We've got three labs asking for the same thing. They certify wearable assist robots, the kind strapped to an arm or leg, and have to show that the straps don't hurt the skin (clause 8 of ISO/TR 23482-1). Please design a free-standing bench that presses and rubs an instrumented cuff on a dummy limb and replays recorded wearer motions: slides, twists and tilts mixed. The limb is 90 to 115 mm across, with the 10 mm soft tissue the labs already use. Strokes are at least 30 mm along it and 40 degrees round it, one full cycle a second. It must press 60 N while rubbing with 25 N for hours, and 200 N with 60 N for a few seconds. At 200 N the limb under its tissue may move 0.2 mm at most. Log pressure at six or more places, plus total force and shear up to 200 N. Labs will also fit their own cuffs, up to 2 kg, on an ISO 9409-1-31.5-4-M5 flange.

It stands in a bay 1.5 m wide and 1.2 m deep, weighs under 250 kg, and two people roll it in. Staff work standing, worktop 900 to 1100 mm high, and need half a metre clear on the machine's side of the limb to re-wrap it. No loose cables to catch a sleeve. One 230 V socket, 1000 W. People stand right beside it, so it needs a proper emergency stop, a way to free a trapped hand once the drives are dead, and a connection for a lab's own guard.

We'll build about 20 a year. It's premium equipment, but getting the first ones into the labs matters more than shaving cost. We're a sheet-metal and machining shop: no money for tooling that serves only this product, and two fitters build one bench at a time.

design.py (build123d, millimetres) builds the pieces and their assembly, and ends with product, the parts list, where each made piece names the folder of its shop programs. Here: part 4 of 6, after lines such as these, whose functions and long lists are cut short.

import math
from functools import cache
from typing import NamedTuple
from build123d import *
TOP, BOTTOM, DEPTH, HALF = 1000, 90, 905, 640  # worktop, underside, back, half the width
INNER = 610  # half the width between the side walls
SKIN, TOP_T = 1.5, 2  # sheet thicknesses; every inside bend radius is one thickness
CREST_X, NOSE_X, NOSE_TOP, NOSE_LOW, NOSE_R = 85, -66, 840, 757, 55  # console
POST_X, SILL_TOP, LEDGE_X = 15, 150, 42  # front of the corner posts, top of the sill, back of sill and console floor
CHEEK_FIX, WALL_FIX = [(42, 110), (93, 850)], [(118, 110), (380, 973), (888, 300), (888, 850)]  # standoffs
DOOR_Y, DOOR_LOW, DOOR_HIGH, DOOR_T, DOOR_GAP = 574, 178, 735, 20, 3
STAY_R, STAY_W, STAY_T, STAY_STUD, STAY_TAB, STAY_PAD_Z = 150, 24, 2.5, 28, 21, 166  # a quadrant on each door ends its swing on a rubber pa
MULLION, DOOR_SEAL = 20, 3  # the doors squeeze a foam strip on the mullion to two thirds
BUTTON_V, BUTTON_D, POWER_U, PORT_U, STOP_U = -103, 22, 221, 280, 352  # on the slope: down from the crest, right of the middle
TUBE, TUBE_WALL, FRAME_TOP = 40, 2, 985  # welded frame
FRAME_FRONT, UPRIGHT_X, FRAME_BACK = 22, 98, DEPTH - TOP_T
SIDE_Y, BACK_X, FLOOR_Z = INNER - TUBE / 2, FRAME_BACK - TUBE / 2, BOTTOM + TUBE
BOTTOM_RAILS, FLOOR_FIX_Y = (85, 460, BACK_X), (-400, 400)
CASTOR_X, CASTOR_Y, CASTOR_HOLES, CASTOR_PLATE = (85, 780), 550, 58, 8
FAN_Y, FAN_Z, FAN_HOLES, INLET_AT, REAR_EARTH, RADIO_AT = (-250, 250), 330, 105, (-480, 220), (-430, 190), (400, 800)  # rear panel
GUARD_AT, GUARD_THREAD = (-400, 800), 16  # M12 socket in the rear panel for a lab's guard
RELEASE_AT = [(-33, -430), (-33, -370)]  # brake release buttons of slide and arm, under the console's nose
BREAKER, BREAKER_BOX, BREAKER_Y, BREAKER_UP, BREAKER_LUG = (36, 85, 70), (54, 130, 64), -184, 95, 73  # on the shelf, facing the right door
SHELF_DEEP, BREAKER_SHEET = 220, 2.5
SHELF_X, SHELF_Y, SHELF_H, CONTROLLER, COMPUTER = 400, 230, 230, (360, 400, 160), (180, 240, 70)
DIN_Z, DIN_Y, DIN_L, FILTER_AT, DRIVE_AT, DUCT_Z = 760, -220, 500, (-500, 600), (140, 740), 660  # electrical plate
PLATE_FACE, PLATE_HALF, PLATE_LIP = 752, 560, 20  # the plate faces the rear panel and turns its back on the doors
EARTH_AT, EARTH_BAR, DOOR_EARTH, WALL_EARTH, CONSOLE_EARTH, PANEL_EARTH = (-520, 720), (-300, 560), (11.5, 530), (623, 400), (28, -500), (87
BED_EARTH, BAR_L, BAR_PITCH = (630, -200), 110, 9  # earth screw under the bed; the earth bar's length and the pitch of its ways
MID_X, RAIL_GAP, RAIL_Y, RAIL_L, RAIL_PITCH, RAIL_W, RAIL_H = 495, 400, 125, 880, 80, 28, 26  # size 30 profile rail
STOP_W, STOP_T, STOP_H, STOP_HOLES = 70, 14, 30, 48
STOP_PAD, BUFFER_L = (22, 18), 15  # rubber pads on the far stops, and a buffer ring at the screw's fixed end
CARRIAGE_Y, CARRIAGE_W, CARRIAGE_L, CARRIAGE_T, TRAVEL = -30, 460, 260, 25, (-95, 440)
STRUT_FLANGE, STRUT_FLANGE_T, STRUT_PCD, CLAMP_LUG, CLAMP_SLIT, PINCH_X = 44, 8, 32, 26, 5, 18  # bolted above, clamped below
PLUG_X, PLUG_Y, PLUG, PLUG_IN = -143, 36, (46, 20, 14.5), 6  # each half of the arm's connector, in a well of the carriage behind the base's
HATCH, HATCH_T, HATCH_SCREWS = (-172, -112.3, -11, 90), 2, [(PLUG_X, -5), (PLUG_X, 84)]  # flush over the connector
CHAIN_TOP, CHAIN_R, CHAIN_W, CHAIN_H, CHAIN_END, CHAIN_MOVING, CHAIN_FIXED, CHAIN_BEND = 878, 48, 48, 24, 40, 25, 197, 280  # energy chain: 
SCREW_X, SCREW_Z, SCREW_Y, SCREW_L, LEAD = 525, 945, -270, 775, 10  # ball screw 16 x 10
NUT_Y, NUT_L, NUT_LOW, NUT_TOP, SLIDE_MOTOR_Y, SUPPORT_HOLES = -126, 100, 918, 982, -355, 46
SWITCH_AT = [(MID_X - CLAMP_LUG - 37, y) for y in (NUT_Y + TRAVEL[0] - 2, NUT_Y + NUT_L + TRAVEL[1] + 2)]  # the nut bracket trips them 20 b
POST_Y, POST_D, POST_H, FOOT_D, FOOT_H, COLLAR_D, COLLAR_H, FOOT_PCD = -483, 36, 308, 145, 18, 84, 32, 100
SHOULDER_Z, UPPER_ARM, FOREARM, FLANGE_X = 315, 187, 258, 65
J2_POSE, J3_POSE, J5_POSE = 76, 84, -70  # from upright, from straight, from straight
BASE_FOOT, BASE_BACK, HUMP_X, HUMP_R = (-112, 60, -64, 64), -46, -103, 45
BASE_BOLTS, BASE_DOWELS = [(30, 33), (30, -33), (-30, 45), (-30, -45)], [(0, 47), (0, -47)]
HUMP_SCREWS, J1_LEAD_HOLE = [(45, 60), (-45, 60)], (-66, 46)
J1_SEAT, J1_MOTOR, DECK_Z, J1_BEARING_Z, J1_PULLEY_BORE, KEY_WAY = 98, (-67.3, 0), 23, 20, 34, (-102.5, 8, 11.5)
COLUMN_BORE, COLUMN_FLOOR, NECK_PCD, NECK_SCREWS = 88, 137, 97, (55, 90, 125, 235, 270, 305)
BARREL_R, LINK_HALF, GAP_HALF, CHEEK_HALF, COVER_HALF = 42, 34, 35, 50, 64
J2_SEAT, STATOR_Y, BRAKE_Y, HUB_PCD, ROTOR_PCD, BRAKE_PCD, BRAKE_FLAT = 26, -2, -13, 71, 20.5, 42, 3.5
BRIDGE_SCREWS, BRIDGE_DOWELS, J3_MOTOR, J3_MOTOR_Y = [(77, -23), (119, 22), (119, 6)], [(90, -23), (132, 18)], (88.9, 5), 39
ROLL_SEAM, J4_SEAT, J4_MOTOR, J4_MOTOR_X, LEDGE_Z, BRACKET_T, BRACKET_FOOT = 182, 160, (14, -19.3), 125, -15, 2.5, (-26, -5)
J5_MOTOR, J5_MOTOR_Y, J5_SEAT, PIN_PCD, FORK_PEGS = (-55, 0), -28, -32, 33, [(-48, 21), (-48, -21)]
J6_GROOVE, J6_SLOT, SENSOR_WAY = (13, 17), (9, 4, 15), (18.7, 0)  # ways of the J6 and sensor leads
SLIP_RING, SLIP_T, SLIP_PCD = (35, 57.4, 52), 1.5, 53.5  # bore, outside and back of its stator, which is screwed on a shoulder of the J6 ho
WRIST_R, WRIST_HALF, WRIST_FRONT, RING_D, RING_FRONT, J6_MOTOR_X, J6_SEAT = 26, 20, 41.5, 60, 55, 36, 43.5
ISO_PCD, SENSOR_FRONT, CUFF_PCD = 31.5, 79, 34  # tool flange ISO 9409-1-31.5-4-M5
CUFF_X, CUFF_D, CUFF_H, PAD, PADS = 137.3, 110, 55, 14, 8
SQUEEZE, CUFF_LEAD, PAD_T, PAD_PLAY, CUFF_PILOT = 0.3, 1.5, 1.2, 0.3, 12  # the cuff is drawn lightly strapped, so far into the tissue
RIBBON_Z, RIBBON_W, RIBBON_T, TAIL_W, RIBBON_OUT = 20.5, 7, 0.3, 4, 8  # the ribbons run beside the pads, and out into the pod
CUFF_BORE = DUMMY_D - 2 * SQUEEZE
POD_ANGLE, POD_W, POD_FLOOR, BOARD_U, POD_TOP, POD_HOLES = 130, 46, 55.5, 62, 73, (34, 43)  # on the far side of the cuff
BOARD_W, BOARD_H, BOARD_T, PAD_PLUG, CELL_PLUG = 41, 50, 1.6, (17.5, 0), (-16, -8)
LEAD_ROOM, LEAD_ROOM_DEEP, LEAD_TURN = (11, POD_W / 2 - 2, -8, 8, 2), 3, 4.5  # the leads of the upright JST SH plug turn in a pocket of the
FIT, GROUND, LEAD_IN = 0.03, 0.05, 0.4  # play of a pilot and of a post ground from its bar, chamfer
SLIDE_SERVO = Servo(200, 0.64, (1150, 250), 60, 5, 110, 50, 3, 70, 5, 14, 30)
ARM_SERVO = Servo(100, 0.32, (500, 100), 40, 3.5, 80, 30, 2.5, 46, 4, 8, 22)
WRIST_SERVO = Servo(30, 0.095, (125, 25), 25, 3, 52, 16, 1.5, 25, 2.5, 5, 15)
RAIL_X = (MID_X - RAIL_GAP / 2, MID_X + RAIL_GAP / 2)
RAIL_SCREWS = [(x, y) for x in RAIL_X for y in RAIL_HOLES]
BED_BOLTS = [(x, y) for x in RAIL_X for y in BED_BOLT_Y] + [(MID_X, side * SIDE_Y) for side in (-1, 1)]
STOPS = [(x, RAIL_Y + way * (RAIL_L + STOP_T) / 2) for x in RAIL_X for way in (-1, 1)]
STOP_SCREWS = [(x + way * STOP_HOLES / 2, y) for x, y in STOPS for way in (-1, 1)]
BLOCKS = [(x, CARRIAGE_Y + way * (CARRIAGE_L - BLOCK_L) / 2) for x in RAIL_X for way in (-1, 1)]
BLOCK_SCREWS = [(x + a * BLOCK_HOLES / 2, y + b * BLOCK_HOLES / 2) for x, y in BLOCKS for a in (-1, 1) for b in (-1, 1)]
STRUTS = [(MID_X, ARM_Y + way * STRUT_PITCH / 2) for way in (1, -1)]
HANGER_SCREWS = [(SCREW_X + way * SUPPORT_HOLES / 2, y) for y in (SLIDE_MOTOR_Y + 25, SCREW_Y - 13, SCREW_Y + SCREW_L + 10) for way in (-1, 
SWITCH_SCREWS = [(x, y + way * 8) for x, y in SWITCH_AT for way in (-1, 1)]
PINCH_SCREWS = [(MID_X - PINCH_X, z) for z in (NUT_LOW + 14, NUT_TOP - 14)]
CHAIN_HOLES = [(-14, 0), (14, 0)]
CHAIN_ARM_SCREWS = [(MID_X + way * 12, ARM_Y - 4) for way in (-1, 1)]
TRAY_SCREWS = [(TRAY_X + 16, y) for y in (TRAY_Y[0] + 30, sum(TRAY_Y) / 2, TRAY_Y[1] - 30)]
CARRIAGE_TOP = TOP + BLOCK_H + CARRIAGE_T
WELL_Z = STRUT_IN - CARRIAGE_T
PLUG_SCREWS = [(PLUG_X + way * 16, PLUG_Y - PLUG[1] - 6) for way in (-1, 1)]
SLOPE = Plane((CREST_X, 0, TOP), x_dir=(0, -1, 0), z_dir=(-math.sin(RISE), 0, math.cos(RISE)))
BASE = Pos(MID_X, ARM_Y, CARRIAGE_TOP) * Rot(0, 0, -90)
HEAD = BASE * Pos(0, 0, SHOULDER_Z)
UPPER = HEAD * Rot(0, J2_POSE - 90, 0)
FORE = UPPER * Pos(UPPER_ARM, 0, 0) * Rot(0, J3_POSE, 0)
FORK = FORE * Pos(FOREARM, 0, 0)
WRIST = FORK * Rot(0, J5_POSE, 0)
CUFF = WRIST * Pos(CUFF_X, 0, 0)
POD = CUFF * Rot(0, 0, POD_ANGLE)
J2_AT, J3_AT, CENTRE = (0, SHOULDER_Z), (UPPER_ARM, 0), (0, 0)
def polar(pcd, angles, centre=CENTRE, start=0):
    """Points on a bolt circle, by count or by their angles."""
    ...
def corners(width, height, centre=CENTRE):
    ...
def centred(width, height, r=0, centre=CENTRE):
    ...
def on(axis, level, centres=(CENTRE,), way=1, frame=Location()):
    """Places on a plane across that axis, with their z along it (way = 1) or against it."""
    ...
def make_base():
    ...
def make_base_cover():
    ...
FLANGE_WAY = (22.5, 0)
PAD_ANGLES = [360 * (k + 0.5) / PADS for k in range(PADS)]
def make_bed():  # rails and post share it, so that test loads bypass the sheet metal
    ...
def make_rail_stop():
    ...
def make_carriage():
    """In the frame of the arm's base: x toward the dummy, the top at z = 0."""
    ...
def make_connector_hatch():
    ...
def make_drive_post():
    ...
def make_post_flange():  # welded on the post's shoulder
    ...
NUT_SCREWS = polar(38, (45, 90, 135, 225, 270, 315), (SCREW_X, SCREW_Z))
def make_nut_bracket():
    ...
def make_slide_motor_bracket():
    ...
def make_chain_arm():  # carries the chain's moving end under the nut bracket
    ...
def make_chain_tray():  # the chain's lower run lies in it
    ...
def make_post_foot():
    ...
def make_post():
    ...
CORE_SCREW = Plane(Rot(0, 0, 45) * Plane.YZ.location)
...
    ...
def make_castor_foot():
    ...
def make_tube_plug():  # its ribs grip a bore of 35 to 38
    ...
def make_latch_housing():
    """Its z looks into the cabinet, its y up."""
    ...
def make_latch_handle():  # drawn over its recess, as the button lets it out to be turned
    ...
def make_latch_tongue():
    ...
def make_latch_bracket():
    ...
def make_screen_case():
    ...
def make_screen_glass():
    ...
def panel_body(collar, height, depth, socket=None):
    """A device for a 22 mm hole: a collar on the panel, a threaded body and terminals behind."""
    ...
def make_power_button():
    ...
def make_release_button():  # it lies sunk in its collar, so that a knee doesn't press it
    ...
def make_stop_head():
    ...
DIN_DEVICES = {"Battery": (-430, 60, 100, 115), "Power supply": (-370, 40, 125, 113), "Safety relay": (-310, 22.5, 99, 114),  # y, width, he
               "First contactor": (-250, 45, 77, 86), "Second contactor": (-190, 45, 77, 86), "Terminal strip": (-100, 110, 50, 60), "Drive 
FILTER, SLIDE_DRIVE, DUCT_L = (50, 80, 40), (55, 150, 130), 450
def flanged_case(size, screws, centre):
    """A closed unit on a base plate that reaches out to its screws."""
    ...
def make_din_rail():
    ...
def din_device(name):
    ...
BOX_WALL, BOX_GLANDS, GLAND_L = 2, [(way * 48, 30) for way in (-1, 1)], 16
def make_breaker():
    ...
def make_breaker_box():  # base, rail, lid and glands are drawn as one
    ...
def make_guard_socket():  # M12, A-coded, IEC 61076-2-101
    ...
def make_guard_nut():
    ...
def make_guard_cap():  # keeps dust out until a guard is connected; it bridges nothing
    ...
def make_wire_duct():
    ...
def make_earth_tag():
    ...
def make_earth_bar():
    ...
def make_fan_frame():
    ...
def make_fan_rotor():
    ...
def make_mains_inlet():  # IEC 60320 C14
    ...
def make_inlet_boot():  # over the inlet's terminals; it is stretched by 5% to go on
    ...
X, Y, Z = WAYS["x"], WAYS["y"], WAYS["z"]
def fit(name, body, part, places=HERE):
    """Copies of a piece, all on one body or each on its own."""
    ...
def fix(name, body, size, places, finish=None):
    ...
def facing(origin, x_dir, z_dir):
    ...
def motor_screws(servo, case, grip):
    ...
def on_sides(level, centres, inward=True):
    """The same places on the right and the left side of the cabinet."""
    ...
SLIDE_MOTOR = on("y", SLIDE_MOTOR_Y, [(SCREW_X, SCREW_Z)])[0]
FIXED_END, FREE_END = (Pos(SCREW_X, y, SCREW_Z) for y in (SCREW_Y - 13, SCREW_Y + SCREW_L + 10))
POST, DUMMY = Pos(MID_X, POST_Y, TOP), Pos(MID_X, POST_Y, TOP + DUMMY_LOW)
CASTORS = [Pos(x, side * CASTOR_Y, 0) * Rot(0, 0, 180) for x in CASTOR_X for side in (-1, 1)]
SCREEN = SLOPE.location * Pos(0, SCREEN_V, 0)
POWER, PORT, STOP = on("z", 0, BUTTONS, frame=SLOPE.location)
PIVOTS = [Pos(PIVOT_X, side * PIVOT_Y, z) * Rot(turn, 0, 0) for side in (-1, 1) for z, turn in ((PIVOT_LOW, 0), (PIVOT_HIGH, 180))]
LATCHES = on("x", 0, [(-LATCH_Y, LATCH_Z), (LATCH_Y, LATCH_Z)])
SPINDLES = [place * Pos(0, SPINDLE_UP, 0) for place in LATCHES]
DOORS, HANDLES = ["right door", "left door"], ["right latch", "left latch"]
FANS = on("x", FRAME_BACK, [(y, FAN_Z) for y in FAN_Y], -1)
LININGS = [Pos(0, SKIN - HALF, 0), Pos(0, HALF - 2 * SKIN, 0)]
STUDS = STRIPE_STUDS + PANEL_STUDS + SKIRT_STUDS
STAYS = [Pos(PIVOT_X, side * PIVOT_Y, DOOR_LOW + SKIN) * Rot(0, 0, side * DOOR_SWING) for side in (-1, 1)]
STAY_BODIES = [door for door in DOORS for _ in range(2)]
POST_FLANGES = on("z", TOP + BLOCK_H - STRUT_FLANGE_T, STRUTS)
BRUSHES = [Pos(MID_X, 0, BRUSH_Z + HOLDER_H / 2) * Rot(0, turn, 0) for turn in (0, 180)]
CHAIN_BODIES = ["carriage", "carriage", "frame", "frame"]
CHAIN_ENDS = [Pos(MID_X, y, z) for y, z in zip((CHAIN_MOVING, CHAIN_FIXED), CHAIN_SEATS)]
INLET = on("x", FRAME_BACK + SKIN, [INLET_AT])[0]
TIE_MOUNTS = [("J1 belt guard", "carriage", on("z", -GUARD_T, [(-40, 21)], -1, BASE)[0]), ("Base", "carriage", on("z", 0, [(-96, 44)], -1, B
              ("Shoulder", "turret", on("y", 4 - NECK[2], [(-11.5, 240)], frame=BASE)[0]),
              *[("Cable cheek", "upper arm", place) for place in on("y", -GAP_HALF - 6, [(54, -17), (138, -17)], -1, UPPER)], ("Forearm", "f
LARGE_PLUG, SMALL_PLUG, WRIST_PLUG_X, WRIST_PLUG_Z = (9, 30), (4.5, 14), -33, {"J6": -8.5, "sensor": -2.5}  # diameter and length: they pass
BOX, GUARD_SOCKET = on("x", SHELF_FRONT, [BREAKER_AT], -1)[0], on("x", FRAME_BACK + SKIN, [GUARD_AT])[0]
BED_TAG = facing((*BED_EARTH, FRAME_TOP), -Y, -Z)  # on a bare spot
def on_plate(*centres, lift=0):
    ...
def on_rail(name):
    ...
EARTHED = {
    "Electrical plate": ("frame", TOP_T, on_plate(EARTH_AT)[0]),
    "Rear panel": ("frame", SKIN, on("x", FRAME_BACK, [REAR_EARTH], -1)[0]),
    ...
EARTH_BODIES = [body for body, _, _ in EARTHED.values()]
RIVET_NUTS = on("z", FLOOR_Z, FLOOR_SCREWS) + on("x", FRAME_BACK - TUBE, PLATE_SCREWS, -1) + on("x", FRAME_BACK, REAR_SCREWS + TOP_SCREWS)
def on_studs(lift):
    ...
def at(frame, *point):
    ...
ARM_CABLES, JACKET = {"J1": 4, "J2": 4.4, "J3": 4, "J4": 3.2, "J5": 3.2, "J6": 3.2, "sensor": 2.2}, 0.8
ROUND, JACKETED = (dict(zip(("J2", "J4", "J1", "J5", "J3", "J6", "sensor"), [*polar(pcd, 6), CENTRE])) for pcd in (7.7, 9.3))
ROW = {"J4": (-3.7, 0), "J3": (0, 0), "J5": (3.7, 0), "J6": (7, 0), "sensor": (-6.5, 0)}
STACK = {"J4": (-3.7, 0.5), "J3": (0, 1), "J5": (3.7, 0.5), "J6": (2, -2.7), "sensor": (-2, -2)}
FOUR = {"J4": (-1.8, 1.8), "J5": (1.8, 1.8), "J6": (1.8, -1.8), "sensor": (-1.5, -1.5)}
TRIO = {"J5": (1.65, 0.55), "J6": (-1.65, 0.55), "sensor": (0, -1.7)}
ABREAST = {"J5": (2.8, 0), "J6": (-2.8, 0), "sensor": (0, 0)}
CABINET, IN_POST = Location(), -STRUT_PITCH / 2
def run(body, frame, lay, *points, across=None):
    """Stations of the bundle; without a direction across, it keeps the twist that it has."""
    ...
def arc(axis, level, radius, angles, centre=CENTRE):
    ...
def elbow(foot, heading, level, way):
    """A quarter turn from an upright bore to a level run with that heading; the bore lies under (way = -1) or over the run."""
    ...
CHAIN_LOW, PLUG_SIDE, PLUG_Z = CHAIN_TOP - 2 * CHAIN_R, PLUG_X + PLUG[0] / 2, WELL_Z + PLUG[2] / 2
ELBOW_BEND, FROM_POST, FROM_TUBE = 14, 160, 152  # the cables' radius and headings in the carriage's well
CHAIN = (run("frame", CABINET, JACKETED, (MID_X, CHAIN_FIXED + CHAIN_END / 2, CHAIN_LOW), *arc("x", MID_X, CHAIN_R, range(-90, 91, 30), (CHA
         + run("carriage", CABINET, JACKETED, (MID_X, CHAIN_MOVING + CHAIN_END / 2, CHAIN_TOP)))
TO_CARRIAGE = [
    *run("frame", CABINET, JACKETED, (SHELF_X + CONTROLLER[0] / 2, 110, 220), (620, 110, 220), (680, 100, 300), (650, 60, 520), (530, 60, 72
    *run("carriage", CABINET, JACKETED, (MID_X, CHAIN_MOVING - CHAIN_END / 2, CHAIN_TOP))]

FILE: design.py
TRUNK = [
    *TO_CARRIAGE, *run("carriage", CABINET, ROUND, *arc("x", MID_X, 40, (-105, -130, -155, -180), (STRUTS[0][1] + 40, CHAIN_TOP + 40))), *run("carriage", BASE, ROUND, (IN_POST, 0, -140)),
    *run("carriage", BASE, ROUND, (IN_POST, 0, -45), (IN_POST, 0, -31), across=X.rotate(Axis.Z, FROM_POST + 180)),
    *run("carriage", BASE, ROUND, *elbow((IN_POST, 0), FROM_POST, -8.5, -1), (-58, 8, -8.8), (-90, 20, -10), (-108, PLUG_Y - PLUG[1] / 2 - 0.5, PLUG_Z), (PLUG_SIDE, PLUG_Y - PLUG[1] / 2, PLUG_Z))]
TO_SHOULDER = [
    *run("carriage", BASE, ROUND, (PLUG_SIDE, PLUG_Y + PLUG[1] / 2, PLUG_Z), (-108, PLUG_Y + PLUG[1] / 2 - 0.5, PLUG_Z), (-92, 43, -10), (-66, 34, -10.5), (-40, 21.3, -10.7), (-20, 10.6, -10.7), across=-Z),
    *run("carriage", BASE, ROUND, *elbow((0.2, -0.1), FROM_TUBE, -10.7, 1)[::-1], (0, 0, 12), (0, 0, 24)),
    *run("turret", BASE, ROUND, (0, 0, COLUMN_FLOOR - 14), (0, 0, COLUMN_FLOOR), (-4, -4, 185))]
TO_UPPER_ARM = [
    *TO_SHOULDER, *run("turret", BASE, ROW, (-11.5, -18, 240), (-10.5, -18.5, 268), across=X), *run("turret", HEAD, ROW, (-7.5, -20.5, -31.5), (-4, -28, -23), (-1, -32.5, -16.5)),
    *run("upper arm", UPPER, STACK, (3.5, -41, -8.5), (13, -49, -2), (14, -55, 11)), *run("upper arm", UPPER, ROW, *arc("y", -53.5, 23.5, range(70, 271, 40), (-4, 0)), (25.5, -54, -20), (54, -51, -17))]
TO_FOREARM = [
    *TO_UPPER_ARM, *run("upper arm", UPPER, ROW, (96, -51, -17), (138, -51, -17), (162, -55, -18), *arc("y", -56, 18, range(-90, 31, 40), J3_AT)), *run("upper arm", UPPER, FOUR, *arc("y", -56, 18, (70, 110), J3_AT), (171, -54, 8), (171, -47, -2.5)),
    *run("forearm", FORE, FOUR, (6, -34, -9), (16, -21, -5), (40, -19, -1), (70, -20, 2))]
TO_FORK = [
    *TO_FOREARM, *run("forearm", FORE, TRIO, (98, -8, 3), (116, 0, 0), (J4_MOTOR_X + 2, 0, 0)),
    *run("fork", FORE, TRIO, (165, 0, 0), (177, 0, 0), across=Z), *run("fork", FORK, ABREAST, (-73.5, 4.2, 0), (-70.3, 12.5, 0), (-69.9, 23, 0), (-66.3, 31, 0))]
# One turn under the fork's cover winds and unwinds with J5, like a clock spring.
SPRING = [(a, 20.5 - (a + 90) * 9.5 / 360) for a in range(-90, 271, 45)]


def headings(points):
    ways = [(b - a).normalized() for a, b in zip(points, points[1:])]
    return [(a + b).normalized() for a, b in zip([ways[0], *ways], [*ways, ways[-1]])]


def cable(d, colour, stations):
    """A cable through (body, point) stations; each heads between its neighbours."""
    points = [Vector(p) for _, p in stations]
    return {"d": d, "finish": f"{colour} rubber", "through": [[body, [round(v, 2) for v in p], [round(v, 3) for v in head]] for (body, _), p, head in zip(stations, points, headings(points))]}


def through(*legs):
    return [(body, at(frame, *p)) for body, frame, points in legs for p in points]


def bundled(name, bundle, *tail, jacket=0):
    """One of the arm's looms: along the bundle, then on to its own plug."""
    stations, across = [], Y
    for (body, point, lay, given), head in zip(bundle, headings([point for _, point, _, _ in bundle])):
        across = given or across
        across = (across - head * across.dot(head)).normalized()
        stations.append((body, point + across * lay[name][0] + across.cross(head) * lay[name][1]))
    return cable(ARM_CABLES[name] + jacket, "black", stations + through(*tail))


def clock_spring(name, lift):
    """From its plug in the fork, once round the J5 axis, and down through the bush."""
    turn = [arc("y", LINK_HALF + 2.3 + lift, radius, [angle])[0] for angle, radius in SPRING]
    return ("fork", FORK, [(WRIST_PLUG_X + SMALL_PLUG[1] / 2, 29.3, WRIST_PLUG_Z[name]), (-17, 33.5 + lift, -10.5 + lift), (-9, 36 + lift, -17.5), *turn[:5]]), ("wrist", FORK, [*turn[5:], (6.5, 35.5 + lift, -7), (5, 32, -0.5), (1, 25, 1)])


def lead(d, colour, *points):  # the cores of one circuit are drawn as one cable
    return cable(d, colour, [("frame", p) for p in points])


def terminal(name, depth, top=False, aside=0):
    y, _, height, _ = DIN_DEVICES[name]
    return [(PLATE_FACE + depth, y + aside, DIN_Z + (height / 2 + clear) * (1 if top else -1)) for clear in (0, 12)]


def ducted(colour, first, second, depth, aside=0, level=0):
    """From one rail device to the next, through the slots of the duct."""
    a, b = terminal(first, depth), terminal(second, depth, aside=aside)
    (x, ya, _), yb, z = a[0], b[0][1], DUCT_Z + level
    turn = math.copysign(14, yb - ya)
    return lead(4.5, colour, a[0], (x, ya, z + 32), (x, ya, z + 16), *[(x, y, z) for y in (ya + turn, ya + 2 * turn, yb - 2 * turn, yb - turn)], (x, yb, z + 16), (x, yb, z + 32), b[0])


def from_top(name, d, colour, aside, *points):
    """From the top of a rail device, over it and down in front of it."""
    (x, y, z), _ = terminal(name, 25, True, aside)
    return lead(d, colour, (x, y, z), (x, y, z + 20), (x + 50, y, z + 55), (x + 110, y, z - 10), (x + 105, y, 640), *points)


def under_plate(y):
    return (840, y, 490), (760, y, 450)


def from_strip(d, colour, aside, *points):
    return from_top("Terminal strip", d, colour, aside, *points)


def from_console(d, u, depth, *points):
    """From behind a device on the slope, down to the computer or over the plate to the safety relay."""
    return lead(d, "grey", *[at(SLOPE.location, u, BUTTON_V, -depth - more) for more in (0, 25)], *points)


def from_bar(way, *points):
    """Stations from one way of the earth bar."""
    y = EARTH_BAR[0] + BAR_PITCH * way
    return [("frame", p) for p in ((PLATE_FACE + 7, y, EARTH_BAR[1] - 5), (PLATE_FACE + 9, y, 535), (PLATE_FACE + 32, y, 505), *points)]


def to_tag(body, place):
    return [(body, at(place, *p)) for p in ((36, 0, 14), (14, 0, 1.5))]


def earth_lead(sheet, way, *points):
    """From the earth bar to a sheet's ring terminal, with slack where that sheet swings."""
    body, _, place = EARTHED[sheet]
    return cable(3, "green", from_bar(way, *points) + to_tag(body, place))


def from_box(gland):
    """Out of one of the breaker box's glands."""
    return [at(BOX, -BREAKER_BOX[0] / 2 - out, *BOX_GLANDS[gland]) for out in (0, GLAND_L, GLAND_L + 12)]


def ribbon(start, low, lane, *before):
    """One lane of the cuff's flat cable: along its branch, round the groove under the cover, and through the pod to the board."""
    radius, z, end = CUFF_BORE / 2 + PAD_T - RIBBON_T / 2 - 0.05, RIBBON_Z + lane, POD_ANGLE + math.degrees(math.asin(2 * RIBBON_OUT / CUFF_BORE))
    way = math.copysign(2, end - start)
    first, last = start + way, end - 1.5 * way
    steps = math.ceil(abs(last - first) / 4)
    branch = [arc("z", level, radius, [start])[0] for level in (low, low + 1, z - 4, z - 2)]
    groove = arc("z", z, radius, [first + (last - first) * k / steps for k in range(steps + 1)])
    beside, turn = PAD_PLUG[0] - LEAD_TURN, polar(LEAD_TURN, range(270, 89, -45), (POD_FLOOR, PAD_PLUG[0] - LEAD_TURN / 2))
    pod = [(53.5, RIBBON_OUT, z), (56, RIBBON_OUT, z), (58.5, RIBBON_OUT + 2, z - 2), (60.5, RIBBON_OUT + 4.5, 13 + lane / 2), (60, beside, lane + 4), (57, beside, lane + 0.5),
           *[(u, v, lane) for u, v in turn], (BOARD_U - 4, PAD_PLUG[0], lane)]
    return cable(RIBBON_T, "brown", through(("tool", CUFF, [*before, *branch, *groove]), ("tool", POD, pod)))

def cables():
    back, deck, front, tail, mid = SHELF_X + CONTROLLER[0] / 2, SHELF_TOP + 35, SHELF_X - COMPUTER[0] / 2, SHELF_X + COMPUTER[0] / 2, PLATE_FACE + 20
    (inlet_y, inlet_z), (filter_y, filter_z), drive_y = INLET_AT, FILTER_AT, DRIVE_AT[0]
    drive_low, drive_high = (DRIVE_AT[1] + way * SLIDE_DRIVE[1] / 2 for way in (-1, 1))
    inlet, strip_y, relay_y = FRAME_BACK + SKIN - 24, DIN_DEVICES["Terminal strip"][0], DIN_DEVICES["Safety relay"][0]
    lanes = {angle: 0.8 * k - 2.8 for k, angle in enumerate(sorted([180, *[a + 360 * (a < 90) for a in PAD_ANGLES if not 90 < a < POD_ANGLE]]))}  # the farthest lies outermost, so that none cross
    return [
        lead(7, "black", (inlet, inlet_y, inlet_z + 3), (850, inlet_y, inlet_z + 3), (780, -450, 250), (600, -340, 420), (340, -290, 495), (280, -272, 504), *from_box(0)[::-1]),
        lead(3, "green", (inlet, inlet_y - 3, inlet_z - 3), (850, inlet_y - 3, inlet_z - 3), (815, -520, 290), (810, -530, 520), (800, EARTH_AT[0] + 14, 690), (PLATE_FACE + 1, EARTH_AT[0] + 14, EARTH_AT[1])),
        lead(3, "green", (inlet, inlet_y + 4, inlet_z - 4), (852, inlet_y + 4, inlet_z - 4), (835, inlet_y + 25, inlet_z - 14), (860, REAR_EARTH[0] + 6, REAR_EARTH[1]), (FRAME_BACK - 1, REAR_EARTH[0] + 14, REAR_EARTH[1])),
        lead(7, "black", *from_box(1), (280, -272, 408), (340, -295, 408), (600, -420, 420), (740, -475, 455), (785, filter_y + 15, 490), (mid + 2, filter_y + 15, 535), (mid, filter_y + 15, filter_z - 40)),
        lead(5, "black", (mid, filter_y + 15, filter_z + 40), (mid, filter_y + 20, DUCT_Z - 8), (mid, filter_y + 40, DUCT_Z), *[(mid, y, DUCT_Z - 2) for y in (-420, strip_y - 60, strip_y - 44)],
             (mid, strip_y - 30, DUCT_Z + 13), (mid, strip_y - 30, DUCT_Z + 24), terminal("Terminal strip", 20, aside=-30)[0]),
        ducted("black", "Power supply", "Terminal strip", 14, -30, -6), ducted("black", "First contactor", "Terminal strip", 30, -30, -6), ducted("black", "Second contactor", "Terminal strip", 14, 0, -3),
        ducted("blue", "Power supply", "Terminal strip", 36, 30, -6), ducted("blue", "Battery", "Terminal strip", 30, 30, -12), ducted("blue", "Safety relay", "Terminal strip", 24, 30, -2),
        ducted("blue", "Safety relay", "First contactor", 18, 0, -3), ducted("blue", "Safety relay", "Second contactor", 36, 0, -3),  # coils and mirror contacts
        ducted("blue", "First contactor", "Terminal strip", 18, 30, -6), ducted("blue", "Second contactor", "Terminal strip", 24, 0, -3),  # the brakes' 24 V
        *[lead(5, colour, *terminal("First contactor", depth, True), (PLATE_FACE + depth, -220, 835), *terminal("Second contactor", depth, True)[::-1]) for colour, depth in (("black", 25), ("blue", 40))],
        ducted("black", "Drive supply", "Terminal strip", 36, 0, -3),
        from_top("Drive supply", 7, "red", 0, *under_plate(-20), (700, -80, 260), (630, -100, 200), (back, -100, 200)),
        from_strip(5, "blue", -40, *under_plate(-140), (700, -140, 260), (630, -140, 200), (back, -140, 200)),  # logic and brakes of the arm
        from_top("Safety relay", 4.5, "yellow", -6, *under_plate(-220), (700, -180, 260), (630, -170, 200), (back, -170, 200)),  # safe torque off of the arm
        lead(4.5, "yellow", *terminal("Safety relay", 25, True, 6), (790, -270, 870), (790, 90, 870), (790, drive_y - 10, 840), (790, drive_y - 10, drive_high)),  # and of the slide
        lead(5, "blue", *terminal("Terminal strip", 35, True, 32), (800, -55, 850), (810, 100, 865), (810, drive_y + 10, 840), (810, drive_y + 10, drive_high)),  # logic and brake of the slide
        from_strip(6, "black", 40, (865, 40, 590), (835, drive_y - 15, 620), (833, drive_y - 15, drive_low)),
        from_strip(4.5, "blue", -20, *under_plate(-110), (560, -60, deck), (tail, -60, deck)),
        from_strip(4.5, "blue", 0, *under_plate(-100), (560, -100, 500), (200, -80, 640), *[at(SCREEN, 80, 0, z) for z in (-60, -26)]),
        *[from_strip(1.8, colour, aside + k, (885, y / 2 + k, 520), (888, y + k, FAN_Z + 110), (890, y + k, FAN_Z + 80), (890, y + k, FAN_Z + 60))
          for aside, y in zip((12, 24), FAN_Y) for colour, k in (("red", 0), ("black", 4))],
        *[from_console(d, u, depth, (200, -u, 800), (600, relay_y - 60, 850), (740, relay_y - 20, 920), (PLATE_FACE + place - 10, relay_y, 900), *terminal("Safety relay", place, True)[::-1])
          for d, u, depth, place in ((5, STOP_U, 47, 50), (4, POWER_U, 34, 65))],
        *[lead(4.5, "blue", (x, y, NOSE_LOW + 34), (x, y, NOSE_LOW + 44), (x + 9, y, NOSE_LOW + 65), (x + 30, y, NOSE_LOW + 74), (x + 90, y, NOSE_LOW + 72), (200, y + 20, 810), (600, strip_y + aside - 90, 850), (740, strip_y + aside - 10, 920),
               (PLATE_FACE + 24, strip_y + aside, 900), *terminal("Terminal strip", 25, True, aside)[::-1]) for (x, y), aside in zip(RELEASE_AT, (-30, -10))],  # brake release
        lead(6, "yellow", *[at(GUARD_SOCKET, 0, 0, z) for z in (-15, -35)], (840, GUARD_AT[0] + 15, 825), (828, relay_y - 45, 860), (827, relay_y - 8, 850), *terminal("Safety relay", 75, True)[::-1]),  # guard
        from_console(4.5, PORT_U, 30, (170, -190, 680), (205, -105, 520), (260, -100, deck + 8), (front, -100, deck)),
        lead(6, "grey", *[at(SCREEN, 0, 0, z) for z in (-26, -60)], (170, 0, 620), (250, 0, deck), (front, 0, deck)),
        lead(4.5, "grey", (FRAME_BACK + SKIN - 26, *RADIO_AT), (850, *RADIO_AT), (820, 380, 640), (800, 320, 490), (720, 260, 450), (540, 80, deck), (tail, 80, deck)),
        lead(5, "green", (tail, 20, deck), (560, 20, deck), (630, 20, 330), (610, 20, 260), (back, 20, 260)),
        lead(5, "green", (back, 170, 200), (640, 170, 200), (800, 160, 420), (860, drive_y + 10, 600), (863, drive_y + 10, drive_low)),
        lead(8, "orange", (813, drive_y + 10, drive_low), (813, drive_y + 10, 600), (805, 120, 490), (730, 40, 460), (660, -300, 680), (SCREW_X + 20, SLIDE_MOTOR_Y - 160, 850),
             (SCREW_X, SLIDE_MOTOR_Y - 165, SCREW_Z - 25), (SCREW_X, SLIDE_MOTOR_Y - 135, SCREW_Z), (SCREW_X, SLIDE_MOTOR_Y - SLIDE_SERVO.length - SOCKET_H, SCREW_Z)),
        *[lead(3.5, "grey", (x - 8, y, FRAME_TOP - 9), (x - 30, y, FRAME_TOP - 12), (x - 60, y, 860), (380, y, 640), (640, (y + drive_y) / 2 + 110, 480), (770, drive_y + 30, 470), (790, drive_y + 15, 600), (790, drive_y + 15, drive_low)) for x, y in SWITCH_AT],
        earth_lead("Right wall", -3, (800, -380, 470), (820, -560, 470), (835, -615, 470), (865, -623, 465)), earth_lead("Left wall", 3, (800, -220, 465), (815, 540, 460), (835, 615, 470), (865, 623, 465)),
        earth_lead("Vent panel-1", -2, (795, -380, 460), (790, -560, 470), (800, -600, 505)), earth_lead("Vent panel-2", 2, (795, -220, 455), (790, 560, 470), (800, 600, 505)),
        earth_lead("Right door", -1, (790, -340, 300), (740, -440, 190), (660, -470, 170), (560, -470, 170), (300, -470, 170), (200, -470, 205), (140, -465, 235), (80, -480, 240), (30, -470, 220)),
        earth_lead("Left door", 1, (790, -250, 300), (790, -130, 190), (780, 0, 180), (770, 350, 180), (660, 470, 170), (560, 470, 170), (300, 470, 170), (200, 470, 205), (140, 465, 235), (80, 480, 240), (30, 470, 220)),
        earth_lead("Console floor", 0, (775, -320, 470), (700, -400, 490), (300, -430, 740), (90, -420, 795), (40, -435, 790)),
        cable(3, "green", from_bar(-4, (778, -345, 470), (715, -345, 490), (640, -320, 760), (630, -270, 930)) + to_tag("frame", BED_TAG)),
        cable(3, "green", from_bar(4, (790, -255, 460), (700, -205, 300), (630, -185, 240), (back, -185, 240))),  # to the arm controller
        cable(3, "green", from_bar(5, (800, -200, 500), (795, 60, 530), (772, drive_y - 15, 610), (770, drive_y - 15, drive_low))),  # to the slide drive
        cable(3, "green", from_bar(-5, (812, -320, 500), (805, strip_y - 50, 600), (800, strip_y - 45, 690), *terminal("Terminal strip", 38, aside=-45)[::-1])),  # to both supplies

        cable(CHAIN_R / 3, "black", [(body, point) for body, point, _, _ in CHAIN]),
        *[bundled(name, TRUNK) for name in ARM_CABLES], *[bundled(name, TO_CARRIAGE, jacket=JACKET) for name in ARM_CABLES],
        cable(ARM_CABLES["J1"], "black", through(("carriage", BASE, [(PLUG_SIDE, PLUG_Y + 13.3, -12), (-108, 49.5, -12), (-86, 49, -11), (-71, 47, -6), (*J1_LEAD_HOLE, 5), (-66, 44, 26), (-66, 36, 60), (-66, 32, 90), (-67, 22, 104),
                                                                   (J1_MOTOR[0], 7, DECK_Z + ARM_SERVO.length + SOCKET_H / 2)]))),
        bundled("J2", TO_SHOULDER, ("turret", BASE, [(-11.5, 16, 208), (-11.5, 18, 221)])),
        *[cable(2, "black", through(("turret", BASE, [((x - 11.5) / 2, 18, 251), (x, 15, 259), (x, 3, 263), (x, -7, 266), (x, -11, 275)]), ("turret", HEAD, end)))  # the stator's three phases, brake and encoder
          for x, end in (*[(x, [(x + 2, -10.5, -31), (x + 2, STATOR_Y - 4.5, -25)]) for x in (-6, -8, -10)], (-15, [(-13, -15, -29), (-10.5, -17, -21.6)]), (-18, [(-19, -22, -27), (-17, -28.5, -16), (-8, -30, -7.5)]))],
        bundled("J3", TO_UPPER_ARM, ("upper arm", UPPER, [(72, -49, -14), (84, -46, -8), (J3_MOTOR[0], J3_MOTOR_Y - ARM_SERVO.length - SOCKET_H / 2, J3_MOTOR[1] - 7)])),
        bundled("J4", TO_FOREARM[:-2], ("forearm", FORE, [(38, -17, -5), (50, -8, -14), (54, 6, -19), (60, 13, -19.3), (J4_MOTOR_X - WRIST_SERVO.length - SOCKET_H, *J4_MOTOR)])),
        bundled("J5", TO_FORK, ("fork", FORK, [(-59, 33.8, 2.6), (-53.5, 32.3, 2.3), (J5_MOTOR[0] + 4.5, J5_MOTOR_Y + WRIST_SERVO.length + SOCKET_H, 2)])),
        bundled("J6", TO_FORK, ("fork", FORK, [(-57, 34, -5.5), (-48, 30.5, -8), (WRIST_PLUG_X - SMALL_PLUG[1] / 2, 29.3, WRIST_PLUG_Z["J6"])])),
        bundled("sensor", TO_FORK, ("fork", FORK, [(-57, 35, -1), (-47, 31, -2.3), (WRIST_PLUG_X - SMALL_PLUG[1] / 2, 29.3, WRIST_PLUG_Z["sensor"])])),
        cable(ARM_CABLES["J6"], "black", through(*clock_spring("J6", 0), ("wrist", WRIST, [(0, WRIST_SERVO.frame / 2, 0)]))),
        cable(0.8, "brown", through(*clock_spring("sensor", 2.2), ("wrist", WRIST, [(3, 15, 0), (7, 13.8, 0), (20, 14.5, 0), (J6_MOTOR_X, 15.5, 0), (WRIST_FRONT, 16.5, 0), (J6_SEAT + 1, *SENSOR_WAY), (SLIP_RING[2] - 2.5, *SENSOR_WAY)]))),  # the sensor's flat lead
        cable(1.5, "brown", through(("tool", WRIST, [(x, *FLANGE_WAY) for x in (RING_FRONT + 0.5, SENSOR_BACK + 0.3)]))),
        ribbon(180, 2, lanes[180], (SENSOR_FRONT - CUFF_X - 4, 0, 0), (-55, 0, 0), (-53.3, 0, 0.6)),  # 5 V from the sensor's plate
        *[ribbon(angle, PAD / 2, lanes.get(angle, -2.8)) for angle in (a + 360 * (a < 90) for a in PAD_ANGLES)],  # from each pad, the way round that doesn't cross the slit
        *[cable(0.8, colour, through(("tool", POD, [(POD_FLOOR + 2, k - 7, 15.75), (POD_FLOOR + 2, -10 + 0.5 * k, 19 + k), (POD_FLOOR + 3, CELL_PLUG[0] + 1 - k, 14), (BOARD_U - 1.5, CELL_PLUG[0] - k, 0), (BOARD_U - 1.5, CELL_PLUG[0] - k, CELL_PLUG[1] + 3)])))
          for k, colour in ((1, "red"), (0, "black"), (-1, "white"))],
    ]


# ================================================================ the test motion
RAISED = {"J2": -50, "J3": -10}  # the cuff is clear of the post


def cuff_pose(rise=0, twist=0, slide=0):
    """Joint values that carry the cuff along and about the dummy's axis, with the carriage at that place."""
    start = BASE.inverse() * CUFF
    wrist = start.position - (X * CUFF_X).rotate(Axis.Z, twist) + Z * (rise - SHOULDER_Z) + X * slide
    turn, out = math.degrees(math.atan2(wrist.Y, wrist.X)), math.hypot(wrist.X, wrist.Y)
    elbow = math.acos((wrist.length ** 2 - UPPER_ARM ** 2 - FOREARM ** 2) / (2 * UPPER_ARM * FOREARM))
    shoulder = math.degrees(math.atan2(out, wrist.Z) - math.atan2(FOREARM * math.sin(elbow), UPPER_ARM + FOREARM * math.cos(elbow)))
    ahead, side, up = (way.rotate(Axis.Z, twist - turn).rotate(Axis.Y, 90 - shoulder - math.degrees(elbow)) for way in (X, Y, Z))
    angles = {"J1": turn, "J2": shoulder - J2_POSE, "J3": math.degrees(elbow) - J3_POSE, "J4": math.degrees(math.atan2(-ahead.Y, ahead.Z)),
              "J5": -math.degrees(math.acos(ahead.X)) - J5_POSE, "J6": math.degrees(math.atan2(-side.X, -up.X))}
    return {"slide": slide, **{joint: round(angle, 3) for joint, angle in angles.items()}}


def stroke(seconds, name, step, ends):
    """From the drawn pose to each of the ends and back, in short straight moves."""
    values = [0]
    for end in (*ends, 0):
        values += range(values[-1], end, step if end > values[-1] else -step)[1:]
        values.append(end)
    return [{"move": cuff_pose(**{name: value}), "seconds": round(seconds / (len(values) - 1), 3), "steady": True} for value in values[1:]]


def show():
    """The cuff stays strapped on the dummy: it rubs along it and twists about it, then the arm holds it while the slide changes its stance."""
    return stroke(1.6, "rise", 10, (-20, 20, -20, 20)) + stroke(2, "twist", 5, (25, -25)) + stroke(3, "slide", 10, (-90, 120))


if __name__ == "__main__":
    assembly = Compound(children=[
        *fit("Bottom side tube", "frame", make_bottom_side_tube(), [facing((FRAME_FRONT, side * SIDE_Y, BOTTOM + TUBE / 2), Y, X) for side in (-1, 1)]),  # Bottom side tube
        *fit("Bottom cross tube", "frame", make_bottom_cross_tube(), [facing((x, -CROSS_L / 2, BOTTOM + TUBE / 2), -X, Y) for x in BOTTOM_RAILS]),  # Bottom cross tube
        *fit("Front upright", "frame", make_front_upright(), [facing((UPRIGHT_X, side * SIDE_Y, FLOOR_Z), Y, Z) for side in (-1, 1)]),  # Front upright
        *fit("Rear upright", "frame", make_rear_upright(), [facing((BACK_X, side * SIDE_Y, FLOOR_Z), Y, Z) for side in (-1, 1)]),  # Rear upright
        *fit("Top side tube", "frame", make_top_side_tube(), [facing((UPRIGHT_X - TUBE / 2, side * SIDE_Y, FRAME_TOP - TUBE / 2), Y, X) for side in (-1, 1)]),  # Top side tube
        *fit("Bed tube", "frame", make_bed_tube(), [facing((x, -CROSS_L / 2, FRAME_TOP - TUBE / 2), Z, Y) for x in RAIL_X]),  # Bed tube
        *fit("Rear top tube", "frame", make_rear_top_tube(), facing((BACK_X, -CROSS_L / 2, FRAME_TOP - TUBE / 2), Z, Y)),  # Rear top tube
        *fit("Frame sleeve", "frame", make_frame_sleeve(), on_sides(INNER, CHEEK_FIX + WALL_FIX)),  # Frame sleeve
        *fit("Bed sleeve", "frame", make_bed_sleeve(), on("z", FRAME_TOP - TUBE, BED_BOLTS)),  # Bed sleeve
        *fit("Rivet nut", "frame", make_rivet_nut(), RIVET_NUTS),  # Rivet nut
        *fit("Tube plug", "frame", make_tube_plug(), on("x", UPRIGHT_X - TUBE / 2, [(side * SIDE_Y, FRAME_TOP - TUBE / 2) for side in (-1, 1)], -1)),  # Tube plug
        *fit("Castor plate", "frame", make_castor_plate(), [Pos(x, side * CASTOR_Y, CASTOR_H) for x in CASTOR_X for side in (-1, 1)]),  # Castor plate
        *fit("Castor body", "frame", make_castor_body(), CASTORS),  # Castor body
        *fit("Castor wheel", "frame", make_castor_wheel(), CASTORS),  # Castor wheel
        *fit("Castor foot", "frame", make_castor_foot(), CASTORS),  # Castor foot
        *fix("Castor screw", "frame", "ISO7380 M6x10", [p for castor in CASTORS for p in on("z", CASTOR_H - 4, corners(CASTOR_HOLES, CASTOR_HOLES), -1, castor)]),  # Castor screw
        *fit("Floor", "frame", make_floor()),  # Floor
        *fix("Floor screw", "frame", "ISO7380 M4x12", on("z", FLOOR_TOP, FLOOR_SCREWS)),  # Floor screw
        *fix("Floor nut", "frame", "CLINCH M4", on("z", FLOOR_Z, SHELF_SCREWS + CONTROLLER_SCREWS, -1)),  # Floor nut
        *fit("Arm controller", "frame", flanged_case(CONTROLLER, CONTROLLER_SCREWS, (SHELF_X, 0)), Pos(SHELF_X, 0, FLOOR_TOP)),  # Arm controller
        *fix("Controller screw, thread lock", "frame", "ISO7380 M4x8", on("z", FLOOR_TOP + 2, CONTROLLER_SCREWS)),  # Controller screw, thread lock
        *fit("Shelf", "frame", make_shelf()),  # Shelf
        *fix("Shelf screw", "frame", "ISO7380 M4x8", on("z", FLOOR_TOP + SKIN, SHELF_SCREWS)),  # Shelf screw
        *fix("Shelf nut", "frame", "CLINCH M4", on("z", SHELF_TOP - SKIN, COMPUTER_SCREWS + BREAKER_FEET, -1)),  # Shelf nut
        *fit("Computer", "frame", flanged_case(COMPUTER, COMPUTER_SCREWS, (SHELF_X, 0)), Pos(SHELF_X, 0, SHELF_TOP)),  # Computer
        *fix("Computer screw", "frame", "ISO7380 M4x8", on("z", SHELF_TOP + 2, COMPUTER_SCREWS)),  # Computer screw
        *fit("Breaker bracket", "frame", make_breaker_bracket()),  # Breaker bracket
        *fix("Breaker bracket screw", "frame", "ISO7380 M4x8", on("z", SHELF_TOP + BREAKER_SHEET, BREAKER_FEET)),  # Breaker bracket screw
        *fix("Breaker box nut", "frame", "CLINCH M4", on("x", SHELF_FRONT + BREAKER_SHEET, BOX_SCREWS)),  # Breaker box nut
        *fit("Breaker box", "frame", make_breaker_box(), BOX),  # Breaker box
        *fit("Breaker", "frame", make_breaker(), BOX * Pos(0, 0, BOX_WALL)),  # Breaker
        *fix("Breaker box screw", "frame", "ISO7380 M4x8", on("x", SHELF_FRONT - BOX_WALL, BOX_SCREWS, -1)),  # Breaker box screw
        *fit("Electrical plate", "frame", make_electrical_plate()),  # Electrical plate
        *fix("Plate screw", "frame", "ISO7380 M4x12", on("x", PLATE_FOOT - TOP_T, PLATE_SCREWS, -1)),  # Plate screw
        *fix("Plate nut", "frame", "CLINCH M4", on("x", PLATE_X, DIN_SCREWS + DEVICE_SCREWS, -1)),  # Plate nut
        *fit("Top hat rail", "frame", make_din_rail(), on_plate((DIN_Y, DIN_Z))),  # Top hat rail
        *fit("Battery", "frame", din_device("Battery"), on_rail("Battery")),  # Battery
        *fit("Power supply", "frame", din_device("Power supply"), on_rail("Power supply")),  # Power supply
        *fit("Drive supply", "frame", din_device("Drive supply"), on_rail("Drive supply")),  # Drive supply
        *fit("Safety relay", "frame", din_device("Safety relay"), on_rail("Safety relay")),  # Safety relay
        *fit("Contactor", "frame", din_device("First contactor"), on_rail("First contactor") + on_rail("Second contactor")),  # Contactor
        *fit("Terminal strip", "frame", din_device("Terminal strip"), on_rail("Terminal strip")),  # Terminal strip
        *fit("Mains filter", "frame", flanged_case(FILTER, FILTER_SCREWS, FILTER_AT), on_plate(FILTER_AT)),  # Mains filter
        *fit("Slide drive", "frame", flanged_case(SLIDE_DRIVE, DRIVE_SCREWS, DRIVE_AT), on_plate(DRIVE_AT)),  # Slide drive
        *fit("Wire duct", "frame", make_wire_duct(), on_plate((sum(y for y, _ in DUCT_SCREWS) / 2, DUCT_Z))),  # Wire duct
        *fit("Earth bar", "frame", make_earth_bar(), on_plate(EARTH_BAR)),  # Earth bar
        *fix("Earth stud", EARTH_BODIES, "STUD M4x10", [place * Pos(0, 0, -t) for _, t, place in EARTHED.values()]),  # Earth stud
        *fit("Toothed washer", [*EARTH_BODIES, "frame"], ring(4.3, 8, 0, 0.5), [*on_studs(0), BED_TAG]),  # Toothed washer
        *fit("Earth tag", [*EARTH_BODIES, "frame"], make_earth_tag(), [*on_studs(0.5), BED_TAG * Pos(0, 0, 0.5)]),  # Earth tag
        *fix("Earth nut", EARTH_BODIES, "ISO4032 M4", on_studs(1.5)),  # Earth nut
        *fix("Bed earth screw", "frame", "ISO4762 M4x12", BED_TAG * Pos(0, 0, 1.5)),  # Bed earth screw
        *fix("Device screw", "frame", "ISO7380 M4x8", on_plate(*DIN_SCREWS, lift=1) + on_plate(*DEVICE_SCREWS, lift=2)),  # Device screw

        *fit("Console deck", "frame", make_console_deck()),  # Console deck
        *fit("Console nose", "frame", make_console_nose()),  # Console nose
        *fit("Console floor", "frame", make_console_floor()),  # Console floor
        *fit("Right cheek", "frame", make_right_cheek()),  # Right cheek
        *fit("Left cheek", "frame", make_left_cheek()),  # Left cheek
        *fit("Sill", "frame", make_sill()),  # Sill
        *fit("Door frame", "frame", make_door_frame()),  # Door frame
        *fit("Mullion", "frame", make_mullion(), Pos(MULLION_X + MULLION / 2, 0, SILL_TOP)),  # Mullion
        *fit("Door seal", "frame", block(DOOR_SEAL, 12, DOOR_HIGH - DOOR_LOW), Pos(MULLION_X - DOOR_SEAL / 2, 0, DOOR_LOW)),  # Door seal
        *fit("Lower pivot block", "frame", make_lower_pivot_block(), PIVOTS[::2]),  # Lower pivot block
        *fit("Upper pivot block", "frame", make_upper_pivot_block(), PIVOTS[1::2]),  # Upper pivot block
        *fit("Stay block", "frame", make_stay_block(), on("z", SILL_TOP, STAY_BLOCKS)),  # Stay block
        *fix("Stay pad", "frame", "FOOT 12x3", on("x", STAY_PAD_X, [(y, STAY_PAD_Z) for _, y in STAY_BLOCKS], -1)),  # Stay pad
        *fit("Standoff", "frame", make_standoff(), on_sides(INNER, CHEEK_FIX, False) + on_sides(INNER, WALL_FIX, False)),  # Standoff
        *fix("Console screw", "frame", "ISO4762 M6x55", on_sides(INNER - TUBE, CHEEK_FIX)),  # Console screw
        *fit("Worktop", "frame", make_worktop()),  # Worktop
        *fit("Worktop washer", "frame", ring(4.3, 8, 0, 0.5), on("x", DEPTH, TOP_SCREWS)),  # Worktop washer
        *fix("Worktop screw", "frame", "ISO7380 M4x12", on("x", DEPTH + 0.5, TOP_SCREWS)),  # Worktop screw
        *fit("Touchscreen case", "frame", make_screen_case(), SCREEN),  # Touchscreen case
        *fit("Touchscreen glass", "frame", make_screen_glass(), SCREEN * Pos(0, 0, 7)),  # Touchscreen glass
        *fit("Screen nut", "frame", make_flange_nut(), on("z", -TOP_T - SKIN, SCREEN_STUDS, -1, SLOPE.location)),  # Screen nut
        *fit("Power button", "frame", make_power_button(), POWER),  # Power button
        *fit("USB port", "frame", panel_body(26, 4, 30, centred(12.6, 5.2)), PORT),  # USB port
        *fit("Emergency stop body", "frame", panel_body(29.5, 8, 47), STOP),  # Emergency stop body
        *fit("Emergency stop head", "frame", make_stop_head(), STOP),  # Emergency stop head

        *fit("Brake release button", "frame", make_release_button(), on("z", NOSE_LOW, RELEASE_AT, -1)),  # Brake release button
        *fit("Panel nut", "frame", make_panel_nut(), on("z", -TOP_T - SKIN, BUTTONS, -1, SLOPE.location) + on("x", FRAME_BACK, [RADIO_AT], -1) + on("z", NOSE_LOW + SKIN, RELEASE_AT)),  # Panel nut
        *fit("Right door", "right door", make_right_door()),  # Right door
        *fit("Left door", "left door", make_left_door()),  # Left door
        *fit("Right stay", "right door", make_right_stay(), STAYS[0]),  # Right stay
        *fit("Left stay", "left door", make_left_stay(), STAYS[1]),  # Left stay
        *fix("Stay stud", STAY_BODIES, "STUD M4x10", on("z", DOOR_LOW, STAY_STUDS)),  # Stay stud
        *fit("Stay nut", STAY_BODIES, make_flange_nut(), on("z", DOOR_LOW + SKIN + STAY_T, STAY_STUDS)),  # Stay nut
        *fix("Pivot washer", "frame", "NYLON M6", PIVOTS),  # Pivot washer
        *fit("Pivot screw, thread lock", "frame", make_shoulder_screw(), PIVOTS),  # Pivot screw, thread lock
        *fit("Latch housing", DOORS, make_latch_housing(), LATCHES),  # Latch housing
        *fit("Latch bracket", DOORS, make_latch_bracket(), [place * Pos(0, -10, 0) for place in LATCHES]),  # Latch bracket
        *fix("Latch screw", DOORS, "ISO7380 M4x8", [place * Pos(0, -10, LATCH_BACK + SKIN) for place in LATCHES]),  # Latch screw
        *fit("Latch handle", HANDLES, make_latch_handle(), SPINDLES),  # Latch handle
        *fit("Latch tongue", HANDLES, make_latch_tongue(), [place * Pos(0, 0, TONGUE_X) * Rot(0, 0, turn) for place, turn in zip(SPINDLES, (0, 180))]),  # Latch tongue
        *fix("Tongue screw, thread lock", HANDLES, "ISO7380 M5x8", [place * Pos(0, 0, TONGUE_X + 3) for place in SPINDLES]),  # Tongue screw, thread lock
        *fit("Right wall", "frame", make_right_wall()),  # Right wall
        *fit("Left wall", "frame", make_left_wall()),  # Left wall
        *fit("Right strip", "frame", make_right_strip()),  # Right strip
        *fit("Left strip", "frame", make_left_strip()),  # Left strip
        *fit("Vent panel", "frame", make_vent_panel(), LININGS),  # Vent panel
        *fit("Skirt", "frame", make_skirt(), LININGS),  # Skirt
        *fit("Weld stud", "frame", make_weld_stud(), on_sides(HALF - SKIN + 0.02, STUDS)),  # Weld stud
        *fit("Wall nut", "frame", make_flange_nut(), on_sides(HALF - 2 * SKIN, STUDS)),  # Wall nut
        *fix("Wall screw", "frame", "ISO4762 M6x55", on_sides(INNER - TUBE, WALL_FIX)),  # Wall screw
        *fit("Rear panel", "frame", make_rear_panel()),  # Rear panel
        *fix("Rear screw", "frame", "ISO7380 M4x12", on("x", FRAME_BACK + SKIN, REAR_SCREWS)),  # Rear screw
        *fit("Fan frame", "frame", make_fan_frame(), FANS),  # Fan frame
        *fit("Fan rotor", "frame", make_fan_rotor(), FANS),  # Fan rotor
        *fix("Fan screw", "frame", "TAPPING 4.8x13", on("x", FRAME_BACK + SKIN, FAN_SCREWS)),  # Fan screw
        *fit("Mains inlet", "frame", make_mains_inlet(), INLET),  # Mains inlet
        *fit("Inlet boot", "frame", make_inlet_boot(), INLET),  # Inlet boot
        *fix("Inlet screw", "frame", "ISO10642 M3x8", on("x", FRAME_BACK + SKIN + 3, INLET_SCREWS)),  # Inlet screw
        *fix("Inlet nut", "frame", "ISO4032 M3", on("x", FRAME_BACK, INLET_SCREWS, -1)),  # Inlet nut
        *fit("Radio receiver", "frame", panel_body(44, 14, 26), on("x", FRAME_BACK + SKIN, [RADIO_AT])),  # Radio receiver
        *fit("Guard socket", "frame", make_guard_socket(), GUARD_SOCKET),  # Guard socket
        *fit("Guard socket nut", "frame", make_guard_nut(), on("x", FRAME_BACK, [GUARD_AT], -1)),  # Guard socket nut
        *fit("Guard cap", "frame", make_guard_cap(), GUARD_SOCKET),  # Guard cap

        *fit("Bed", "frame", make_bed()),  # Bed
        *fix("Bed screw", "frame", "ISO4762 M10x50", on("z", FRAME_TOP - TUBE, BED_BOLTS, -1)),  # Bed screw
        *fit("Brush holder", "frame", make_brush_holder(), BRUSHES),  # Brush holder
        *fit("Brush", "frame", make_bristles(), BRUSHES),  # Brush
        *fit("Rail", "frame", make_rail(), [Pos(x, RAIL_Y, TOP) for x in RAIL_X]),  # Rail
        *fix("Rail screw", "frame", "ISO4762 M8x25", on("z", TOP + RAIL_H - 12, RAIL_SCREWS)),  # Rail screw
        *fit("Rail stop", "frame", make_rail_stop(), on("z", TOP, STOPS)),  # Rail stop
        *fix("Stop screw", "frame", "ISO4762 M5x35", on("z", TOP + STOP_H - 7, STOP_SCREWS)),  # Stop screw
        *fix("Stop pad", "frame", "FOOT 12x3", on("y", RAIL_Y + RAIL_L / 2, [(x + way * STOP_PAD[0], TOP + STOP_PAD[1]) for x in RAIL_X for way in (-1, 1)])),  # Stop pad
        *fit("Rail block", "carriage", make_rail_block(), on("z", TOP, BLOCKS)),  # Rail block
        *fit("Block end cap", "carriage", make_block_end_cap(), [place * Rot(0, 0, turn) for place in on("z", TOP, BLOCKS) for turn in (0, 180)]),  # Block end cap
        *fit("Carriage", "carriage", make_carriage(), BASE),  # Carriage
        *fix("Block screw", "carriage", "ISO4762 M8x20", on("z", CARRIAGE_TOP - 13, BLOCK_SCREWS)),  # Block screw
        *fit("Hole cap", "carriage", make_hole_cap(), on("z", CARRIAGE_TOP, BLOCK_SCREWS)),  # Hole cap
        *fit("Drive post", "carriage", make_drive_post(), on("z", NUT_LOW, STRUTS)),  # Drive post
        *fit("Post flange", "carriage", make_post_flange(), POST_FLANGES),  # Post flange
        *fix("Post flange screw", "carriage", "ISO4762 M5x16", [p for flange in POST_FLANGES for p in on("z", 0, polar(STRUT_PCD, 4, start=45), -1, flange)]),  # Post flange screw
        *fit("Nut bracket", "carriage", make_nut_bracket()),  # Nut bracket
        *fix("Pinch screw", "carriage", "ISO4762 M6x30", on("y", NUT_Y + NUT_L, PINCH_SCREWS) + on("y", NUT_Y, PINCH_SCREWS, -1)),  # Pinch screw
        *fit("Chain arm", "carriage", make_chain_arm()),  # Chain arm
        *fix("Chain arm screw", "carriage", "ISO4762 M4x10", on("z", NUT_LOW - TOP_T, CHAIN_ARM_SCREWS, -1)),  # Chain arm screw
        *fit("Chain tray", "frame", make_chain_tray()),  # Chain tray
        *fix("Tray screw", "frame", "ISO7380 M4x12", on("z", FRAME_TOP - TOP_T, TRAY_SCREWS, -1)),  # Tray screw
        *fit("Chain end", CHAIN_BODIES[1:3], make_chain_end(), CHAIN_ENDS),  # Chain end
        *fix("Chain nut", CHAIN_BODIES, "CLINCH M4", [p for end in CHAIN_ENDS for p in on("z", -TOP_T, CHAIN_HOLES, -1, end)]),  # Chain nut
        *fix("Chain screw", CHAIN_BODIES, "ISO7380 M4x8", [p for end in CHAIN_ENDS for p in on("z", 2, CHAIN_HOLES, frame=end)]),  # Chain screw
        *fit("Trunk socket", "carriage", make_trunk_socket(), BASE),  # Trunk socket
        *fit("Arm connector", "carriage", make_arm_connector(), BASE),  # Arm connector
        *fix("Connector screw", "carriage", "ISO7380 M4x8", on("z", WELL_Z + 2, PLUG_SCREWS, frame=BASE)),  # Connector screw
        *fit("Connector hatch", "carriage", make_connector_hatch(), BASE),  # Connector hatch
        *fix("Hatch screw", "carriage", "ISO7380 M4x10", on("z", 0, HATCH_SCREWS, frame=BASE)),  # Hatch screw
        *fit("Tie mount", [body for _, body, _ in TIE_MOUNTS], make_tie_mount(), [place for _, _, place in TIE_MOUNTS]),  # Tie mount
        *fit("Ball screw", "ball screw", make_ball_screw(), Pos(SCREW_X, SCREW_Y, SCREW_Z)),  # Ball screw
        *fit("Ball nut", "carriage", make_ball_nut(), Pos(SCREW_X, NUT_Y, SCREW_Z)),  # Ball nut
        *fix("Nut screw", "carriage", "ISO4762 M5x20", on("y", NUT_Y - 10, NUT_SCREWS, -1)),  # Nut screw
        *fit("Fixed support", "frame", make_screw_support(26), FIXED_END),  # Fixed support
        *fit("Fixed bearing", "ball screw", make_support_bearing(26, 12), FIXED_END),  # Fixed bearing
        *fit("Slide buffer", "frame", ring(18, 28, 0, BUFFER_L, "y"), Pos(SCREW_X, SCREW_Y, SCREW_Z)),  # Slide buffer
        *fit("Lock nut", "ball screw", make_lock_nut(), on("y", -13, way=-1, frame=FIXED_END)),  # Lock nut
        *fit("Floating support", "frame", make_screw_support(20), FREE_END),  # Floating support
        *fit("Floating bearing", "ball screw", make_support_bearing(20, 10), FREE_END),  # Floating bearing
        *fit("Slide motor bracket", "frame", make_slide_motor_bracket()),  # Slide motor bracket
        *fix("Hanger screw", "frame", "ISO4762 M6x55", on("z", FRAME_TOP - SUPPORT_GRIP, HANGER_SCREWS[2:], -1)),  # Hanger screw
        *fix("Motor hanger screw", "frame", "ISO4762 M6x20", on("z", FRAME_TOP - 8, HANGER_SCREWS[:2], -1)),  # Motor hanger screw
        *fit("Coupling", "ball screw", make_coupling(), SLIDE_MOTOR * Pos(0, 0, 14)),  # Coupling
        *fit("Slide motor case", "frame", make_servo_case(SLIDE_SERVO), SLIDE_MOTOR),  # Slide motor case
        *fit("Slide motor rotor", "ball screw", make_servo_rotor(SLIDE_SERVO), SLIDE_MOTOR),  # Slide motor rotor
        *fix("Slide motor screw", "frame", "ISO4762 M5x20", motor_screws(SLIDE_SERVO, SLIDE_MOTOR, 12)),  # Slide motor screw
        *fit("Limit switch", "frame", make_limit_switch(), on("z", FRAME_TOP, SWITCH_AT, -1)),  # Limit switch
        *fix("Switch screw", "frame", "ISO4762 M4x25", on("z", FRAME_TOP - 18, SWITCH_SCREWS, -1)),  # Switch screw
        *fit("Post foot", "frame", make_post_foot(), POST),  # Post foot
        *fix("Foot screw", "frame", "ISO4762 M8x25", on("z", FRAME_TOP - TOP, polar(FOOT_PCD, 6), -1, POST)),  # Foot screw
        *fit("Post", "frame", make_post(), POST),  # Post
        *fix("Post screw", "frame", "ISO4762 M12x25", on("z", 13, way=-1, frame=POST)),  # Post screw
        *fit("Dummy core", "frame", make_dummy_core(), DUMMY),  # Dummy core
        *fix("Core set screw", "frame", "ISO4026 M8x20", on("z", (POST_D - GROUND) / 2 + 20, CORE_SCREWS, frame=DUMMY * CORE_SCREW.location)),  # Core set screw
        *fit("Gel", "frame", make_gel(), DUMMY),  # Gel
        *fit("Dressing", "frame", make_dressing(), DUMMY),  # Dressing

        *fit("Base", "carriage", make_base(), BASE),  # Base
        *fix("Base dowel", "carriage", "ISO2338 6x20", on("z", -10, BASE_DOWELS, frame=BASE)),  # Base dowel
        *fix("Base screw", "carriage", "ISO4762 M8x30", on("z", 9 - CARRIAGE_T, BASE_BOLTS, -1, BASE)),  # Base screw
        *fit("Base cover", "carriage", make_base_cover(), BASE),  # Base cover
        *fix("Base cover screw", "carriage", "ISO4762 M4x10", on("x", BASE_BACK - 3, HUMP_SCREWS, -1, BASE)),  # Base cover screw
